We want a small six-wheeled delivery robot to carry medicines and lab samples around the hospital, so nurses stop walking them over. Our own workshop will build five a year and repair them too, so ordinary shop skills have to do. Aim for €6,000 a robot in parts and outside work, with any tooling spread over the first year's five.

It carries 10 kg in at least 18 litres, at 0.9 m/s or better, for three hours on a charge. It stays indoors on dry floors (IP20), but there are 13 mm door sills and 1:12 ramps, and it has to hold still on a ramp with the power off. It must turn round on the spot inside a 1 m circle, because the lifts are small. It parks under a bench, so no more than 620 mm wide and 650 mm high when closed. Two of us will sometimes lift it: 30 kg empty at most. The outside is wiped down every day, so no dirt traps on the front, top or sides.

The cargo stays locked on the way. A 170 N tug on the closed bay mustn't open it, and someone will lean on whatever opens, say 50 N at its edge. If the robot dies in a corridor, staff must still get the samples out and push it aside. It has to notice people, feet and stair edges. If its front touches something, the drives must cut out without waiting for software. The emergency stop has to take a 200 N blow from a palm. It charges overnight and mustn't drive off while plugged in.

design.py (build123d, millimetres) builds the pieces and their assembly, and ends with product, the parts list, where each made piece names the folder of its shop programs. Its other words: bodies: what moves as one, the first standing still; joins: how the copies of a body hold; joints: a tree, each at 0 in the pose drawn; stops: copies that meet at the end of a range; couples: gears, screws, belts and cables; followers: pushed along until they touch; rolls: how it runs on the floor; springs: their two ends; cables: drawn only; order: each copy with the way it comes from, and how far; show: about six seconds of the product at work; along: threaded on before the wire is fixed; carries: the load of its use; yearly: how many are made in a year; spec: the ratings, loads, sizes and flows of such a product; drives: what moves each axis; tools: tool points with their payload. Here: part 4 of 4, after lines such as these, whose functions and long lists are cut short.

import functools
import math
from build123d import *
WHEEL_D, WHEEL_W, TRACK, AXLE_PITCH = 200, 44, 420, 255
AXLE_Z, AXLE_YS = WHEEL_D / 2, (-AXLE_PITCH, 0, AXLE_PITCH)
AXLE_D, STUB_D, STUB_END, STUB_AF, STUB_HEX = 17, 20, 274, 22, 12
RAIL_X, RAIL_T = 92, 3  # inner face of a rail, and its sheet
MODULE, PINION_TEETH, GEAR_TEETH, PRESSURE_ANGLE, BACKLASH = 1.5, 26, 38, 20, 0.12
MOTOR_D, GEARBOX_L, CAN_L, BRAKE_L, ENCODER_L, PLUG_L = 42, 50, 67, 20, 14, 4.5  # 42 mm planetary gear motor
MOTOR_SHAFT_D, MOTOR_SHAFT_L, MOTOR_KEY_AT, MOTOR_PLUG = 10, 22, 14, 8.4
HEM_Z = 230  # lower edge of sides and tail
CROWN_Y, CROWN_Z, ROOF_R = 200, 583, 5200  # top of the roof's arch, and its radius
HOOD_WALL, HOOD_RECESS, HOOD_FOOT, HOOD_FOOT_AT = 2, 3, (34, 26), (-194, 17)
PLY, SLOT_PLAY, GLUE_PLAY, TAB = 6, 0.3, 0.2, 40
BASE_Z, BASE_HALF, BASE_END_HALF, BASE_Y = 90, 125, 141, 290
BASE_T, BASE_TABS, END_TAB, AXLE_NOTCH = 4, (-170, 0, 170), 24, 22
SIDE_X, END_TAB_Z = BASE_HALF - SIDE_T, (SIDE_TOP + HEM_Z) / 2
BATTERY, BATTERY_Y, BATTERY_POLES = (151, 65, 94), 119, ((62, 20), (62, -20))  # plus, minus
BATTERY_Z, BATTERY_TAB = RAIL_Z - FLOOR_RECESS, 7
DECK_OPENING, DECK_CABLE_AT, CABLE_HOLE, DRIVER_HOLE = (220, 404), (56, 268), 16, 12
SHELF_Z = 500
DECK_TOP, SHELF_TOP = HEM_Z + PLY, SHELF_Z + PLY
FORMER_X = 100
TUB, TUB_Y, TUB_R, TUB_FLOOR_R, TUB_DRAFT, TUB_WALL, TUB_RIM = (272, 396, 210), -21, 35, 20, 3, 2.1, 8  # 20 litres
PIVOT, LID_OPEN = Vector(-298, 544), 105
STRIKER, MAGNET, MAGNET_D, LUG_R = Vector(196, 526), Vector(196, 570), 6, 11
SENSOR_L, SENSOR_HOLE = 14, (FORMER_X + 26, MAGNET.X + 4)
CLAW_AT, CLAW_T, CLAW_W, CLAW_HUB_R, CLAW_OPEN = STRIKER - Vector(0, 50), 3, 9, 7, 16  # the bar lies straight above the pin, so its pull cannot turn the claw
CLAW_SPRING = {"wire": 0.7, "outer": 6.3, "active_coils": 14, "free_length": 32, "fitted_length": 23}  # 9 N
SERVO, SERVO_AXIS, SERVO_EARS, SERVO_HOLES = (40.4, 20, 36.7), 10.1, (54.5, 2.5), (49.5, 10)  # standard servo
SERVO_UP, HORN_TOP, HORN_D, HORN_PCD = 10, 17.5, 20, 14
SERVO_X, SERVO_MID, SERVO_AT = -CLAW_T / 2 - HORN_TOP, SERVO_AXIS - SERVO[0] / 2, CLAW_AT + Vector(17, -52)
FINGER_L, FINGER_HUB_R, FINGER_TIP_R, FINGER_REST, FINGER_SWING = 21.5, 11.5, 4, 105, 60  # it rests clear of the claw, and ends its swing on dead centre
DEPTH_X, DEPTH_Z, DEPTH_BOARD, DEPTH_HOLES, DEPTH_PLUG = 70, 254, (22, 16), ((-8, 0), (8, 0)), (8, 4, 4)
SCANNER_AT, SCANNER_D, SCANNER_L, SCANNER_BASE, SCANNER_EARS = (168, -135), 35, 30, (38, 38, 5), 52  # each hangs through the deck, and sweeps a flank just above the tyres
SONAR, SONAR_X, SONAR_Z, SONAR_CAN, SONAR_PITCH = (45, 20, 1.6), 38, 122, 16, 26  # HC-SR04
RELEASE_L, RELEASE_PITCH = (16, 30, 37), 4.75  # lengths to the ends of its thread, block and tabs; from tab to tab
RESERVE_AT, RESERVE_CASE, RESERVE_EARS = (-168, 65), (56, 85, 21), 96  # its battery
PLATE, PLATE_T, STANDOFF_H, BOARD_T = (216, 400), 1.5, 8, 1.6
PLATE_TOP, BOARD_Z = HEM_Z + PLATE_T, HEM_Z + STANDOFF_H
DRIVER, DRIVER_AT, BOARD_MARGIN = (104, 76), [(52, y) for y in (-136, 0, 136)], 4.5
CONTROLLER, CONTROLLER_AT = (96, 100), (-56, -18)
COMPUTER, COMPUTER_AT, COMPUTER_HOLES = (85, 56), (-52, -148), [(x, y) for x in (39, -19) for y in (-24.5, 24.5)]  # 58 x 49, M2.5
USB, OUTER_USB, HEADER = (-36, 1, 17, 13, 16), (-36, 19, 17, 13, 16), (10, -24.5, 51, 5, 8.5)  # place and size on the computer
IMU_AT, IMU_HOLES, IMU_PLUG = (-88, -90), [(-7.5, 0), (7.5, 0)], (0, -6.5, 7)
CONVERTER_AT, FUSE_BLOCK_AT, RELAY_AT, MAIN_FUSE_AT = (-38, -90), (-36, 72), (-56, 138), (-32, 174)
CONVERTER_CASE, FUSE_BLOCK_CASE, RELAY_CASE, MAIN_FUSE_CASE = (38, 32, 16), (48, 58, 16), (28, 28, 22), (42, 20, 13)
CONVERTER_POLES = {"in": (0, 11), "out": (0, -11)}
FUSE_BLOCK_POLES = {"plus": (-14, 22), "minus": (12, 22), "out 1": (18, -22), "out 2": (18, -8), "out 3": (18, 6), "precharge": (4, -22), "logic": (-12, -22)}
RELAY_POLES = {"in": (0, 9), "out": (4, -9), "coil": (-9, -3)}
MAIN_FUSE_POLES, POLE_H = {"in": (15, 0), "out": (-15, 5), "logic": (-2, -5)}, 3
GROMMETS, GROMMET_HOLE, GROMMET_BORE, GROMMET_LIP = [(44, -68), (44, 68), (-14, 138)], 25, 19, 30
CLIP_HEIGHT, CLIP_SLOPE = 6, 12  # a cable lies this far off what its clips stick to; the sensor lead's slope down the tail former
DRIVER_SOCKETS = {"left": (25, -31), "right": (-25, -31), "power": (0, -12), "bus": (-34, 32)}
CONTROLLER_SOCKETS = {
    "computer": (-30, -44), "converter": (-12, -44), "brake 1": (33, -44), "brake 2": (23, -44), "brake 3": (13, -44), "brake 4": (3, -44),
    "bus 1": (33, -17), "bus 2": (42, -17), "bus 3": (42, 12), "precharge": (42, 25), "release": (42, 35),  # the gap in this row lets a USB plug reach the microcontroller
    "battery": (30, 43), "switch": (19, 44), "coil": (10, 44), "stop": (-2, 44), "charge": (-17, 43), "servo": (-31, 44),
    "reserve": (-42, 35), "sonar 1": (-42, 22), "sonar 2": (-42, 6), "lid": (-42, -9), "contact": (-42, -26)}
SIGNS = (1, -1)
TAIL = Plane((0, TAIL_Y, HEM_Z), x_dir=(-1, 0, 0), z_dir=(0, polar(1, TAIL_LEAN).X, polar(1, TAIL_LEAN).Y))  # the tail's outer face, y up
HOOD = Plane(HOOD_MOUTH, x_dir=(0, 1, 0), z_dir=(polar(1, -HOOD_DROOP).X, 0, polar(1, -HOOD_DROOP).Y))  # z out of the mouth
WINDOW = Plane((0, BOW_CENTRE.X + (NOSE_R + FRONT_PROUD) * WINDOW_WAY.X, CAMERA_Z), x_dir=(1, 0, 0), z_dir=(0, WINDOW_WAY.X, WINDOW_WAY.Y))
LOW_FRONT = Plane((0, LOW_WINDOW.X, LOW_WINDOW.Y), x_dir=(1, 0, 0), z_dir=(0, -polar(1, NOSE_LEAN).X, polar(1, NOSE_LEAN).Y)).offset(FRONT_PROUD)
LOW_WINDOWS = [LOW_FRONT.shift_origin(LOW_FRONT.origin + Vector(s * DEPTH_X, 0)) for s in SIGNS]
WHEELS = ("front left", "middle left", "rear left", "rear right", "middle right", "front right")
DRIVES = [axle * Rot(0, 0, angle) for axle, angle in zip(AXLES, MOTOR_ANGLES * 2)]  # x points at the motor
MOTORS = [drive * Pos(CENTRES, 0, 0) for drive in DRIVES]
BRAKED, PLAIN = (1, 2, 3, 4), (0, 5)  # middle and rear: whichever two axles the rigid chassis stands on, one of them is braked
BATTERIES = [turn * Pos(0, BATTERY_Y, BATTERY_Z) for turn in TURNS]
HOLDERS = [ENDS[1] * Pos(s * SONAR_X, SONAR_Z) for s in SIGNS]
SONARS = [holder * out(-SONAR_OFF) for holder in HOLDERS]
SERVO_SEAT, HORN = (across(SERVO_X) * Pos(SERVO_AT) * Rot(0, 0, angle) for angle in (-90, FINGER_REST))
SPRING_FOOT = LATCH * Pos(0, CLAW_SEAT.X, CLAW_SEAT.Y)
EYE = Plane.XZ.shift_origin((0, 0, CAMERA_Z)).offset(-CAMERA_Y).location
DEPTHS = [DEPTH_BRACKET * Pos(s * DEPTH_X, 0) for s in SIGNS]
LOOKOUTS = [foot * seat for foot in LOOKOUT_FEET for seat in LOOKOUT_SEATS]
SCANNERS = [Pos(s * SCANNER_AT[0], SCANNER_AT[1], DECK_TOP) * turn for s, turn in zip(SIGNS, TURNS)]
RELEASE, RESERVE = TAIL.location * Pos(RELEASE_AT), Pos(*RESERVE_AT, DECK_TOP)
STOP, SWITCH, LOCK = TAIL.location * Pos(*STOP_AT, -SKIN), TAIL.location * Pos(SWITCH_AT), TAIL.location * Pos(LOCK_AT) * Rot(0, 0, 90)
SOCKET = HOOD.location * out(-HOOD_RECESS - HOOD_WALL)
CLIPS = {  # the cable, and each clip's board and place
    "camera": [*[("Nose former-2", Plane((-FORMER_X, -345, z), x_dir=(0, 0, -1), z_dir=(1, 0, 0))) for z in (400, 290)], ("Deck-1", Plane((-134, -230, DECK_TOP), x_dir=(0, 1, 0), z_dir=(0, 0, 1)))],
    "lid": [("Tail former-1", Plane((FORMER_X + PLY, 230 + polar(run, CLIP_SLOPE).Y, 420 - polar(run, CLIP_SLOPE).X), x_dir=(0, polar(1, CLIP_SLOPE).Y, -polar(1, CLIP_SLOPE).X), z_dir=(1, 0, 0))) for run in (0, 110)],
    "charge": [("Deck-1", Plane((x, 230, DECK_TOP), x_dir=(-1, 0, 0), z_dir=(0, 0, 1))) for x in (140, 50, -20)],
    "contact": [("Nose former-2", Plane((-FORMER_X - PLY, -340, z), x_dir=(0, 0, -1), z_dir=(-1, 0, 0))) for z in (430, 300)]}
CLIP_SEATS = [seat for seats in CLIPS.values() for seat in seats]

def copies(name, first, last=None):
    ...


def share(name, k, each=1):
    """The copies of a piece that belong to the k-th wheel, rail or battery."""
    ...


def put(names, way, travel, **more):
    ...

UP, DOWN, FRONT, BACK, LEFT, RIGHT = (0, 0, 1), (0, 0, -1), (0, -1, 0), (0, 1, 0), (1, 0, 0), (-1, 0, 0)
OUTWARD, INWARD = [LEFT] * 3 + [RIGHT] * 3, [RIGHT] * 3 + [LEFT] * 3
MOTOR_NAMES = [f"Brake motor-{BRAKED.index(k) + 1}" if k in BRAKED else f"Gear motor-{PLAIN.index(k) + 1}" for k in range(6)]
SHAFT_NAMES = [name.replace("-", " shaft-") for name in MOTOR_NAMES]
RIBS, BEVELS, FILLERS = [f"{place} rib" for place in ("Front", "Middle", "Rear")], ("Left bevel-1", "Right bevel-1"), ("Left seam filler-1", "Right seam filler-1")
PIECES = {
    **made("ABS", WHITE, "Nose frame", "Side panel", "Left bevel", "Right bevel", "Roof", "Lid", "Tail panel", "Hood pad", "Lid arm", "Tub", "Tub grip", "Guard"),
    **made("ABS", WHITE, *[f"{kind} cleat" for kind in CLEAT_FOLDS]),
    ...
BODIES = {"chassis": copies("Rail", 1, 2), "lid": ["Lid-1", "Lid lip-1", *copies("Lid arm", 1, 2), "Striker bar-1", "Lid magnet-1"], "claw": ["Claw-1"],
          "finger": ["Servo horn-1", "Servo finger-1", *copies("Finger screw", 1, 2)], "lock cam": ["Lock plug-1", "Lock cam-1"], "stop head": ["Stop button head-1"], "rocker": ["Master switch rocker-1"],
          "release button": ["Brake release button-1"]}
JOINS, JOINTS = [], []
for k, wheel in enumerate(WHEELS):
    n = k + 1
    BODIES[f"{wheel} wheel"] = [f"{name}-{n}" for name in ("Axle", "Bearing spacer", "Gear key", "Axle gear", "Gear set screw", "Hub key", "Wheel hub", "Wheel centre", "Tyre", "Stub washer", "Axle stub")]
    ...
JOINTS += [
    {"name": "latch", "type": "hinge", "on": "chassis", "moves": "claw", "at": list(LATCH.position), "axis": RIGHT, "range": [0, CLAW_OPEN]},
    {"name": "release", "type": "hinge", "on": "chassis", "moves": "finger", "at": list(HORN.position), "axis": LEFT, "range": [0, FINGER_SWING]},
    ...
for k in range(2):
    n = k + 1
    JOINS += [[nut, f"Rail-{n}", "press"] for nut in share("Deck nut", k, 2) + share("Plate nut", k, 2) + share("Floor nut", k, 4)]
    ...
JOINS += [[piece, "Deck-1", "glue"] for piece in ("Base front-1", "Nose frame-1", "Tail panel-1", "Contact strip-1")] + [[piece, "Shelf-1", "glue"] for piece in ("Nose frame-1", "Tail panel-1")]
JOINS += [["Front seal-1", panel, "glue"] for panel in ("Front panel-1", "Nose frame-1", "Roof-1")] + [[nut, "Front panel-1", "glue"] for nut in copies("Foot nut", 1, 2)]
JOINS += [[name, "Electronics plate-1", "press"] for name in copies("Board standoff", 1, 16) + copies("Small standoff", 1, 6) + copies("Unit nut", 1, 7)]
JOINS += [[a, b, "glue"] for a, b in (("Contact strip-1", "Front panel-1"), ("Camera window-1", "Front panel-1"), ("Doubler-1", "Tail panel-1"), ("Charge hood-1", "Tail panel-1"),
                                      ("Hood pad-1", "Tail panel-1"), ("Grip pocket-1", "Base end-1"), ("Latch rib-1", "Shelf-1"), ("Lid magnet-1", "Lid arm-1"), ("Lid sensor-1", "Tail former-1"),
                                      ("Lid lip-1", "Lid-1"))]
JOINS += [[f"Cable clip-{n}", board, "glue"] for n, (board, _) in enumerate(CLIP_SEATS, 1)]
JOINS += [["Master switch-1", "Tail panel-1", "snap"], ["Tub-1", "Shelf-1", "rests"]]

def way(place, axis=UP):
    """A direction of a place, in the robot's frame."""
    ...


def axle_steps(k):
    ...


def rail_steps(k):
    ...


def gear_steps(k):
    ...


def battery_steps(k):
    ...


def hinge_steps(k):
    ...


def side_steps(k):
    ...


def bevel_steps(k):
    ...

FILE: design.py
def base_side_steps(k):
    outward, clear = (LEFT, RIGHT)[k], BASE_END_HALF - SIDE_X + 1
    return [{"put": [f"Base side-{k + 1}"], "path": [[SIGNS[k] * clear, 0, 0], [0, 0, AXLE_NOTCH], [0, 2 * BASE_Y + 100, 0]]},
            put(share("Side washer", k, 4), outward, 5), put(share("Side screw", k, 4), outward, 12)]


def wheel_steps(k):
    n = k + 1
    return [put(f"Hub key-{n}", way(DRIVES[k], LEFT), 4),
            {"group": f"wheel {n}", "steps": [{"put": [f"Wheel centre-{n}", f"Tyre-{n}"]}, put(f"Wheel hub-{n}", INWARD[k], 50), put(share("Hub screw", k, 4), INWARD[k], 20)]},
            put(f"@wheel {n}", OUTWARD[k], 75), put(f"Stub washer-{n}", OUTWARD[k], 22), put(f"Axle stub-{n}", OUTWARD[k], 20)]


TAIL_OUT, TAIL_IN, HOOD_OUT, HOOD_IN = (list(s * plane.z_dir) for plane in (TAIL, HOOD) for s in SIGNS)
ORDER = [
    {"put": copies("Axle tube", 1, 3)},
    *rail_steps(0), *rail_steps(1),
    *[step for k in range(6) for step in (*axle_steps(k), *gear_steps(k))],
    put(share("Side post", 0, 4), LEFT, 10), put(share("Side post", 1, 4), RIGHT, 10),
    *battery_steps(0), *battery_steps(1), put(copies("Floor washer", 1, 8), DOWN, 5), put(copies("Floor screw", 1, 8), DOWN, 20),
    {"group": "electronics", "steps": [
        {"put": ["Electronics plate-1"]}, put(copies("Board standoff", 1, 16) + copies("Small standoff", 1, 6) + copies("Unit nut", 1, 7), DOWN, 10), put(copies("Grommet", 1, 3), UP, 8),
        put([*copies("Driver board", 1, 3), "Controller board-1", "Computer-1", "Inertial unit-1", "Converter-1", "Fuse block-1", "Relay-1", "Main fuse-1"], UP, 20),
        put(copies("Board screw", 1, 16) + copies("Small screw", 1, 6) + copies("Unit screw", 1, 7), UP, 10)]},
    put("@electronics", UP, 20), put(copies("Pillar", 1, 4), UP, 10),
    {"group": "latch", "steps": [
        {"put": ["Latch bracket-1"]}, put(["Latch servo-1", "Servo horn-1"], BACK, 25), put(copies("Servo screw", 1, 4), LEFT, 12),
        put("Claw spring-1", DOWN, 32), {"put": ["Claw-1"], "path": [[0, 0, -2.5], [0, 50, 0]]}, put("Claw nut-1", RIGHT, 10), put("Claw pin-1", LEFT, 42),
        put("Servo finger-1", LEFT, 5), put(copies("Finger screw", 1, 2), LEFT, 8)]},
    {"group": "camera", "steps": [{"put": ["Camera bracket-1"]}, put("Camera-1", FRONT, 8), put(copies("Camera screw", 1, 4), FRONT, 8)]},
    *[{"group": f"sensor {n}", "steps": [{"put": [f"Sensor holder-{n}"]}, put(f"Ultrasonic sensor-{n}", DOWN, 25)]} for n in (1, 2)],
    {"group": "depth", "steps": [
        {"put": ["Depth bracket-1"]}, put(copies("Depth sensor", 1, 2), LOW_FRONT.z_dir, 8), put(copies("Sensor screw", 1, 4), LOW_FRONT.z_dir, 8),
        put(copies("Foot nut", 1, 2), LOW_FRONT.z_dir, 8), put(copies("Foot screw", 1, 2), -LOW_FRONT.z_dir, 10)]},
    {"group": "base", "steps": [
        {"put": copies("Base strip", 1, 2)}, put("Base front-1", FRONT, 10), put("Base end-1", BACK, 10), put("Lookout bracket-1", FRONT, 5), put("Lookout bracket-2", BACK, 5),
        put("Grip pocket-1", FRONT, 5), put("End strip-1", BACK, 10), put("End strip-2", FRONT, 10),
        *[step for k, place in enumerate(LOOKOUTS) for step in (put(f"Drop sensor-{k + 1}", way(place), 8), put(share("Drop sensor screw", k, 2), way(place), 8))],
        *[step for k, place in enumerate(HOLDERS) for step in (put(f"@sensor {k + 1}", way(place, DOWN), 15), put(share("Holder screw", k, 2), way(place), 15))]]},
    {"group": "frame", "steps": [
        {"put": ["Deck-1"]}, put(copies("Laser scanner", 1, 2), UP, 35), put(copies("Scanner screw", 1, 4), DOWN, 12),
        put("Reserve battery-1", UP, 10), put(copies("Reserve washer", 1, 2), DOWN, 5), put(copies("Reserve screw", 1, 2), DOWN, 18), put(copies("Reserve nut", 1, 2), UP, 10),
        put("@base", DOWN, 10), put([f"{rib}-1" for rib in RIBS], LEFT, 70), {"put": ["Shelf-1"], "from": RIGHT, "travel": 70}, put([f"{rib}-2" for rib in RIBS], RIGHT, 70),
        put(copies("Nose former", 1, 2), FRONT, 140), put(copies("Tail former", 1, 2), BACK, 70), put("Latch rib-1", BACK, 15),
        put("Stop bar-1", LEFT, 330), put("Friction washer-1", RIGHT, 5), put("Friction washer-2", LEFT, 5),
        put(copies("Lid sill", 1, 2), UP, 80), put(copies("Lid seal", 1, 2), UP, 5),
        *[put(f"Cable clip-{n}", plane.z_dir, 5) for n, (_, plane) in enumerate(CLIP_SEATS, 1)],
        put("Lid sensor-1", LEFT, 20), put("@latch", DOWN, 100), put("@camera", DOWN, 10), put(copies("Bracket screw", 1, 4), UP, 15), put("Contact strip-1", FRONT, 10)]},
    put("@frame", UP, 200), put(copies("Deck washer", 1, 4), UP, 350), put(copies("Deck screw", 1, 4), UP, 370),
    {"put": ["Guard-1"], "path": [[0, 0, 20], [0, TUB_Y, 0], [0, 0, 300]]}, put(copies("Guard screw", 1, 4), UP, 10),
    {"group": "tub", "steps": [{"put": ["Tub-1"]}, put("Tub grip-1", RIGHT, 10), put("Tub grip-2", LEFT, 10)]}, put("@tub", UP, 300),
    {"group": "lid", "steps": [
        {"put": ["Striker bar-1"]}, put("Lid arm-1", LEFT, 10), put("Lid arm-2", RIGHT, 10), put("Lid-1", UP, 10), put("Lid magnet-1", LEFT, 5)]},
    {"put": ["@lid"], "path": [[0, 0, 0.9], [0, -11, 0], [0, 0, 120]]},
    *hinge_steps(0), *hinge_steps(1),
    {"group": "hood", "steps": [{"put": ["Charge hood-1"]}, put("Charge socket-1", HOOD_IN, 80), put("Charge socket nut-1", HOOD_OUT, 20), put("Hood cap-1", HOOD_IN, 10), put("Cap screw-1", BACK, 8)]},
    {"group": "tail", "steps": [
        {"put": ["Tail panel-1"]}, put(["Doubler-1", "Hood pad-1"], TAIL_IN, 5), put(["Stop button body-1", "Stop button head-1"], TAIL_OUT, 20), put("Stop button nut-1", TAIL_IN, 15),
        put("Stop button contacts-1", TAIL_IN, 10), put(["Master switch-1", "Master switch rocker-1"], TAIL_OUT, 25), put("@hood", TAIL_OUT, 10),
        put(["Lock barrel-1", "Lock plug-1"], TAIL_OUT, 20), put("Lock nut-1", TAIL_IN, 18), put("Lock cam-1", TAIL_IN, 5),
        put(["Brake release body-1", "Brake release button-1"], TAIL_OUT, 40), put("Brake release nut-1", TAIL_IN, 40)]},
    {"group": "front", "steps": [{"put": ["Front panel-1"]}, put("@depth", -LOW_FRONT.z_dir, 5)]},
    put("@tail", TAIL_OUT, 60), *side_steps(0), *side_steps(1), put("Nose frame-1", FRONT, 80), put("@front", FRONT, 20),
    put("Camera window-1", WINDOW.z_dir, 5), put(copies("Sensor window", 1, 2), LOW_WINDOWS[0].z_dir, 5),
    *bevel_steps(0), *bevel_steps(1), put("Roof-1", UP, 20), *[{"put": [bead], "in_place": "poured"} for bead in (*FILLERS, "Front seal-1", "Lid lip-1")],
    *[step for k in range(6) for step in wheel_steps(k)], *base_side_steps(0), *base_side_steps(1)]


def cable(d, colour, *corners):
    """A cable on the chassis along straight runs, bent to a little over three diameters at each corner."""
    points = [Vector(c) for c in corners]
    runs = [(b - a).normalized() for a, b in zip(points, points[1:])]
    through = [(points[0], runs[0])]
    for corner, before, after in zip(points[1:], runs, runs[1:]):
        back = BEND * d * math.tan(math.radians(before.get_angle(after)) / 2)
        through += [(corner - before * back, before), (corner + after * back, after)]
    through.append((points[-1], runs[-1]))
    return {"d": d, "finish": f"{colour} rubber", "through": [["chassis", list(p), list(w)] for p, w in through]}


def level(z, *places):
    return [(p[0], p[1], z) for p in map(tuple, places)]


def arc_over(start, z, *on):
    """Up from a terminal, along at height z, and down to the last place."""
    return [start, *level(z, start, *on), on[-1]]


def spot(place, x=0, y=0, z=0):
    return (place * Pos(x, y, z)).position


def pole(at, case, xy):
    return Vector(at[0] + xy[0], at[1] + xy[1], PLATE_TOP + case[2] + POLE_H)


def on_board(at, xy, height=0):
    return Vector(at[0] + xy[0], at[1] + xy[1], BOARD_Z + BOARD_T + height)


def in_grommet(n, dx, dy):
    return GROMMETS[n][0] + dx, GROMMETS[n][1] + dy


def motor_cable(k, low, hole, high, *on):
    plug = spot(MOTORS[k], MOTOR_PLUG, 0, RAIL_X - GEARBOX_L - CAN_L - ENCODER_L - PLUG_L - (BRAKE_L if k in BRAKED else 0))
    turn, socket = plug + Vector(INWARD[k]) * 18, on_board(DRIVER_AT[k if k < 3 else 5 - k], DRIVER_SOCKETS["left" if k < 3 else "right"])
    return cable(5, "black", plug, turn, *level(low, turn, *on, hole), *level(high, hole, socket), socket)


def brake_cable(k, low, hole, socket, *on):
    lead = spot(MOTORS[k], z=RAIL_X - GEARBOX_L - CAN_L - BRAKE_L / 2) + Vector(0, 0, MOTOR_D / 2 - 1)
    return cable(3, "grey", lead, *level(low, lead, *on, hole), *level(267, hole, socket), socket)


def depth_cable(k, pin):
    plug = spot(DEPTHS[k], z=-DEPTH_PLUG[2])
    return cable(3, "grey", plug, plug + Vector(0, 30), (pin.X, -215, 260), *level(260, pin), pin)


def drop_cable(k, pin, *on):
    return cable(3, "grey", spot(LOOKOUTS[k], z=-DEPTH_PLUG[2]), spot(LOOKOUTS[k], z=-28), *on, *level(260, pin), pin)


def sonar_cable(k, high, socket, *on):
    plug = spot(SONARS[k], 0, SONAR[1] / 2, -SONAR[2] - 1.25)
    hole = (math.copysign(DECK_CABLE_AT[0] + 3, plug.X), DECK_CABLE_AT[1] + 2)
    return cable(3, "grey", plug, *level(SONAR_Z + 50, plug), *level(HEM_Z - 35, hole), *level(high, hole, *on, socket), socket)


def clipped(name, first, last):
    """The straight run through some of a cable's clips."""
    return spot(CLIPS[name][first][1].location, -20, 0, CLIP_HEIGHT), spot(CLIPS[name][last][1].location, 20, 0, CLIP_HEIGHT)


BEND, PLUG_PITCH = 3.2, 2.5
PORT = {name: on_board(CONTROLLER_AT, xy) for name, xy in CONTROLLER_SOCKETS.items()}
FUSE, RELAY, BLOCK, CONVERTER = ({name: pole(at, case, xy) for name, xy in poles.items()} for at, case, poles in (
    (MAIN_FUSE_AT, MAIN_FUSE_CASE, MAIN_FUSE_POLES), (RELAY_AT, RELAY_CASE, RELAY_POLES), (FUSE_BLOCK_AT, FUSE_BLOCK_CASE, FUSE_BLOCK_POLES), (CONVERTER_AT, CONVERTER_CASE, CONVERTER_POLES)))
PLUS, MINUS = ([spot(place, *xy, BATTERY[2] + BATTERY_TAB) for place in BATTERIES] for xy in BATTERY_POLES)
PINS = [on_board(COMPUTER_AT, (HEADER[0] + dx, HEADER[1]), HEADER[4]) for dx in (22 - 5.5 * n for n in range(9))]
USB_PORT, LOW_USB, HIGH_USB = (on_board(COMPUTER_AT, (x - length / 2, y), part * height) for (x, y, length, _, height), part in ((USB, 0.5), (OUTER_USB, 0.25), (OUTER_USB, 0.75)))
SCANNER_LEADS = [spot(place, -SCANNER_BASE[0] / 2, 0, SCANNER_BASE[2] / 2) for place in SCANNERS]
STRIP_LEAD, RESERVE_LEAD = Vector(-FORMER_X - PLY, -355, SHELF_Z - 20), spot(RESERVE, RESERVE_CASE[0] / 2, -19, 7)
SERVO_LEAD, SENSOR_LEAD = spot(SERVO_SEAT, SERVO_MID + SERVO[0] / 2, 0, SERVO_UP - SERVO[2] + 5), Vector(FORMER_X + SENSOR_L, MAGNET.X, MAGNET.Y)
CABLES = [
    # Supply: batteries, fuses, relay and distribution block. The batteries' leads lie in loops, so that a floor can be lowered with its battery and unplugged.
    cable(4, "red", *arc_over(MINUS[0], 214, (22, 99), (22, -200), (-62, -200), PLUS[1])),
    cable(4, "red", PLUS[0], *level(214, PLUS[0], (62, 210), (-10, 210), in_grommet(2, 4, 2)), *level(266, in_grommet(2, 4, 2), FUSE["in"]), FUSE["in"]),
    cable(4, "black", MINUS[1], *level(221, MINUS[1], (-54, -180), (-18, -180), in_grommet(2, -4, -2)), *level(268, in_grommet(2, -4, -2), BLOCK["minus"]), BLOCK["minus"]),
    cable(4, "red", *arc_over(FUSE["out"], 272, RELAY["in"])),
    cable(4, "red", *arc_over(RELAY["out"], 272, BLOCK["plus"])),
    *[cable(5, "red", *arc_over(BLOCK[f"out {n + 1}"], 277, *on, on_board(at, DRIVER_SOCKETS["power"]))) for n, (at, on) in enumerate(zip(DRIVER_AT, ([(8, -10), (8, -100)], [], [(8, 124)])))],
    cable(2.5, "red", *arc_over(FUSE["logic"], 262, (-34, 60), PORT["battery"] - Vector(2, 0))),
    cable(2.5, "black", *arc_over(BLOCK["logic"], 268, PORT["battery"] + Vector(2, 0))),
    cable(3, "grey", *arc_over(RELAY["coil"], 269, (-65, 60), PORT["coil"])),
    cable(2.5, "red", *arc_over(PORT["precharge"], 260, (-8, 20), (-14, 40), BLOCK["precharge"])),
    # Motors with their encoders, and the brakes.
    motor_cable(0, 205, in_grommet(0, -4, -4), 265, (40, -200)), motor_cable(5, 205, in_grommet(0, 4, -4), 271),
    motor_cable(1, 184, in_grommet(0, 4, 4), 265), motor_cable(4, 197, in_grommet(0, -4, 4), 271, (40, -20)),
    motor_cable(2, 199, in_grommet(1, 4, 4), 265, (48, 190)), motor_cable(3, 206, in_grommet(1, -4, 4), 271, (40, 190)),
    brake_cable(4, 175, in_grommet(1, 6, -3), PORT["brake 1"]), brake_cable(1, 181, in_grommet(1, 2, -3), PORT["brake 2"]),
    brake_cable(3, 207, in_grommet(1, -2, -3), PORT["brake 3"], (14, 200), (20, 90)), brake_cable(2, 205, in_grommet(1, -6, -3), PORT["brake 4"], (-14, 70)),
    # Between the boards.
    *[cable(3, "grey", *arc_over(PORT[f"bus {n + 1}"], 262, *on, on_board(at, DRIVER_SOCKETS["bus"]))) for n, (at, on) in enumerate(zip(DRIVER_AT, ([], [(14, -10)], [(-2, 20), (4, 130)])))],
    cable(3, "red", *arc_over(PORT["converter"], 264, CONVERTER["in"])),
    cable(3, "red", *arc_over(CONVERTER["out"], 264, PINS[0])),
    cable(3, "grey", *arc_over(PORT["computer"], 264, PINS[1])),
    cable(3, "grey", *arc_over(on_board(IMU_AT, IMU_PLUG, IMU_PLUG[2] - BOARD_T), 262, PINS[2])),
    # Sensors, latch, switches and charge socket on the body.
    cable(4, "black", spot(EYE, z=-4), spot(EYE, z=-40), (-60, -310, 450), *clipped("camera", 0, 1), (-88, -305, 246), *clipped("camera", 2, 2), (-134, USB_PORT.Y, USB_PORT.Z), USB_PORT),
    depth_cable(0, PINS[5]), depth_cable(1, PINS[6]),
    *[drop_cable(k, PINS[3 + k], (x, -283, 180), (x, -234, 212), (x, -234, 260), (PINS[3 + k].X, -200, 260)) for k, x in enumerate((8, -8))],
    drop_cable(2, PINS[7], (-52, 265, 192), *level(249, (-52, 265), (-96, 238), (-131, 238), (-131, -80)), *level(260, (-131, -110), (-131, -201), (PINS[7].X, -201))),
    drop_cable(3, PINS[8], (52, 265, 192), *level(249, (52, 265), (-50, 234), (-127, 234), (-127, -80)), *level(260, (-127, -110), (-127, -197), (PINS[8].X, -197))),
    cable(4, "black", SCANNER_LEADS[0], *level(240, (120, SCANNER_AT[1]), (120, -228), (-116, -228)), *level(LOW_USB.Z - 1.5, (-116, LOW_USB.Y)), LOW_USB),
    cable(4, "black", SCANNER_LEADS[1], SCANNER_LEADS[1] + Vector(10, 0), HIGH_USB - Vector(20, 0), HIGH_USB),
    cable(2.5, "yellow", STRIP_LEAD, STRIP_LEAD - Vector(12, 0), *clipped("contact", 0, 1), *level(263, (-113, -310), (-120, -200), (-120, PORT["contact"].Y), PORT["contact"]), PORT["contact"]),
    cable(2.5, "red", RESERVE_LEAD, RESERVE_LEAD + Vector(42, 0), *level(260, (-98, 30), PORT["reserve"]), PORT["reserve"]),
    *[cable(1.6, colour, spot(RELEASE, s * RELEASE_PITCH, 0, -RELEASE_L[2]), spot(RELEASE, s * RELEASE_PITCH, 0, -RELEASE_L[2] - 10),
            *[Vector(p) - Vector(s * PLUG_PITCH / 2, 0) for p in level(271, (30, 204), (-2, 170), (-2, pin.Y))], *level(271, pin), pin)
      for colour, s, pin in zip(("red", "blue"), SIGNS, (PORT["release"] + Vector(0, PLUG_PITCH), PORT["release"]))],
    sonar_cable(0, 254, PORT["sonar 1"], (-109, 210), (-109, 16)), sonar_cable(1, 258, PORT["sonar 2"], (-50, 232), (-114, 232), (-114, 4)),
    *[cable(1.4, colour, *[Vector(p) + Vector(dx, 0) for p in (SERVO_LEAD, *level(270, SERVO_LEAD, (-66, 178), (-84, 100), PORT["servo"]), PORT["servo"])])
      for colour, dx in (("brown", -2.5), ("red", 0), ("orange", 2.5))],
    cable(3, "grey", SENSOR_LEAD, (SENSOR_HOLE[0], MAGNET.X, MAGNET.Y), (*SENSOR_HOLE, SHELF_Z - 10), *clipped("lid", 0, 1),
          *level(264, (116, 228), (-96, 228), (-122, 200), (-122, -5), PORT["lid"]), PORT["lid"]),
    cable(4, "yellow", spot(STOP, 5, -19, -40), spot(STOP, 5, -60, -40), *level(278, (-5, 231), (-58, 190), PORT["stop"]), PORT["stop"]),
    cable(4, "red", spot(SWITCH, 3.5, 0, -20), spot(SWITCH, 3.5, 0, -40), *level(273, (-68, 190), (-68, 110), PORT["switch"]), PORT["switch"]),
    cable(4, "red", spot(SOCKET, z=-12), spot(TAIL.location, *HOOD_FOOT_AT, 22), spot(TAIL.location, *HOOD_FOOT_AT, -20), (194, 230, 242), *clipped("charge", 0, 2),
          (-62, 205, 248), (-69, 180, 256), (-84, 150, 264), *level(264, (-80, 50), PORT["charge"]), PORT["charge"])]

RATIO, MOTOR_TORQUE, MOTOR_PEAK, MOTOR_RPM, MESH_EFFICIENCY = GEAR_TEETH / PINION_TEETH, 2.7, 7, 140, 0.97  # the peak is that at the drivers' limit of 7.7 A
PAYLOAD_KG, TUB_FLOOR = 10, (0, TUB_Y, SHELF_TOP + 2 * TUB_WALL - TUB[2])

product = {
    "name": "Six-wheeled indoor delivery robot",
    "yearly": 5,
    "pieces": PIECES,
    "bodies": BODIES,
    "joins": JOINS,
    "joints": JOINTS,
    "stops": [{"joint": "lid", "at": LID_OPEN, "between": ["Lid arm-1", "Stop bar-1"]}, {"joint": "lid", "at": 0, "between": ["Lid-1", "Lid seal-1"]},
              {"joint": "latch", "at": 0, "between": ["Claw-1", "Latch bracket-1"]}, {"joint": "latch", "at": CLAW_OPEN, "between": ["Claw-1", "Latch rib-1"]}],
    "springs": [{"copy": "Claw spring-1", "from": ["claw", list(SPRING_FOOT.position)], "to": ["chassis", list(spot(SPRING_FOOT, z=CLAW_SPRING["fitted_length"]))]}],
    "followers": [{"joint": "latch", "between": ["Claw-1", "Servo finger-1", "Lock cam-1"], "toward": -1}],
    "couples": [{"follows": f"{wheel} motor", "drive": f"{wheel} wheel", "ratio": -RATIO, "between": [f"Pinion-{k + 1}", f"Axle gear-{k + 1}"]} for k, wheel in enumerate(WHEELS)],
    "rolls": {"along": FRONT, "wheels": [[f"{wheel} wheel", f"Tyre-{k + 1}"] for k, wheel in enumerate(WHEELS)]},
    "drives": [
        *[{"joint": f"{wheel} wheel", "by": [MOTOR_NAMES[k], SHAFT_NAMES[k]], "rated": round(MOTOR_TORQUE * RATIO * MESH_EFFICIENCY, 1), "peak": round(MOTOR_PEAK * RATIO * MESH_EFFICIENCY, 1),
           "speed": round(6 * MOTOR_RPM / RATIO), "brake": k in BRAKED} for k, wheel in enumerate(WHEELS)],
        {"joint": "release", "by": ["Latch servo-1", "Servo horn-1"], "rated": 0.3, "peak": 1, "speed": 300}],
    "tools": [{"on": "Tub-1", "at": TUB_FLOOR, "payload_kg": PAYLOAD_KG}],
    "carries": [{"on": ["Tub-1"], "newtons": 10 * PAYLOAD_KG}],
    # Rails: 25.6 V from two batteries in series. Drives: 30 A fuse, relay, 15 A a driver, 17 A rated in all and at most 27 A before the tyres slip; the main leads are 4 mm2.
    #   Logic: 5 A fuse, master switch; 5 V 5 A from the converter for the computer; on the controller 5 V 1 A, and 5 V 2 A for the servo; 12 V and 5 V on each driver.
    #   Charging: 29.2 V 2 A through the socket, a diode and the controller's 3 A fuse; it also runs the logic when the batteries are flat.
    #   While the plug is in, its third pin holds both watchdogs off: the relay is open and the brakes are on.
    #   Braking: each driver's chopper holds the drives' rail at 31 V when the batteries take no charge.
    # Each motor (2.9 A; 20 A stalled, which its driver's shunt amplifiers and comparators chop at 7.7 A) and its encoder: a six-core cable, 1 mm2 for the motor, to an H-bridge and two inputs of its axle's driver.
    # Each driver: a five-core lead from the controller with its logic supply, the stop signal and both serial lines, so that it counts and listens while the relay is open.
    # Relay coil (70 mA) and four brakes (0.25 A each): two cores each to the controller, where the relay has one transistor and the brakes another, each behind its own watchdog.
    # Precharge: one core from the controller's 220 Ohm to the 1 A fuse of the fuse block; the controller reads the drives' rail on it.
    #   A start fills the drivers, closes the relay, lets the motors take the load, and then opens the brakes; parking goes the other way.
    # Stop button: four cores to the controller. One contact cuts relay, brakes and precharge, the other shuts all six bridges, with no program between.
    # Contact strip: two cores to the controller. A touch on the front panel holds both watchdogs off, with no program between.
    # Brake release and reserve battery: two cores each to the controller. While the button is held, the brakes are open and the drives are dead, whatever the stop button,
    #   master switch, fuses, batteries and program do; let go, the brakes close again.
    # Two ultrasonic sensors at the rear (four cores), lid sensor, latch servo and charge socket (three cores), master switch (two cores): to the controller.
    # Computer: a three-core serial lead to the controller; USB to the camera and both scanners; four cores each to the two depth and four drop sensors, on six I2C ports,
    #   and to the inertial unit, which shares one.
    # Plugs on the controller, by series and ways: VH 2 battery, 3 charger; XA 2 master switch, 3 brake release, 4 converter; XH 2 brakes, 3 servo, 4 ultrasonic sensors, 5 drivers;
    #   PH 2 reserve battery, 3 relay coil, 4 stop button; ZH 2 contact strip, 3 lid sensor, 4 computer; KK 2 precharge. Like plugs have like pins, and spare ways stay empty.
    "cables": CABLES,
    "order": ORDER,
    "show": [
        {"move": {"roll": 700}, "seconds": 2}, {"move": {"release": FINGER_SWING}, "seconds": 0.4}, {"move": {"lid": LID_OPEN}, "seconds": 1.2}, {"move": {"lid": 0}, "seconds": 1.2},
        {"move": {"release": 0}, "seconds": 0.4}, {"move": {"roll": 0}, "seconds": 1.6}],
    "spec": {"grams": 22000, "size": [2 * STUB_END, 740, CROWN_Z], "volts": 25.6, "watts": 80, "ip": 20, "run_hours": 3, "loads": [
        {"joint": "lid", "newtons": 50},  # on the open lid's edge; 55 N tips the empty robot
        {"on": "Striker bar-1", "newtons": 170, "way": UP, "at": [0, STRIKER.X, STRIKER.Y]},  # on the locked lid; 185 N lifts the loaded robot's tail
        {"on": "Stop button body-1", "newtons": 200, "way": TAIL_IN, "at": list(STOP.position)},  # a blow of the palm
        {"on": "Wheel hub-2", "newtons": 500, "way": UP, "at": [TRACK / 2, 0, AXLE_Z]}]},  # a sill under the middle axle alone, loaded, at 3 g
}
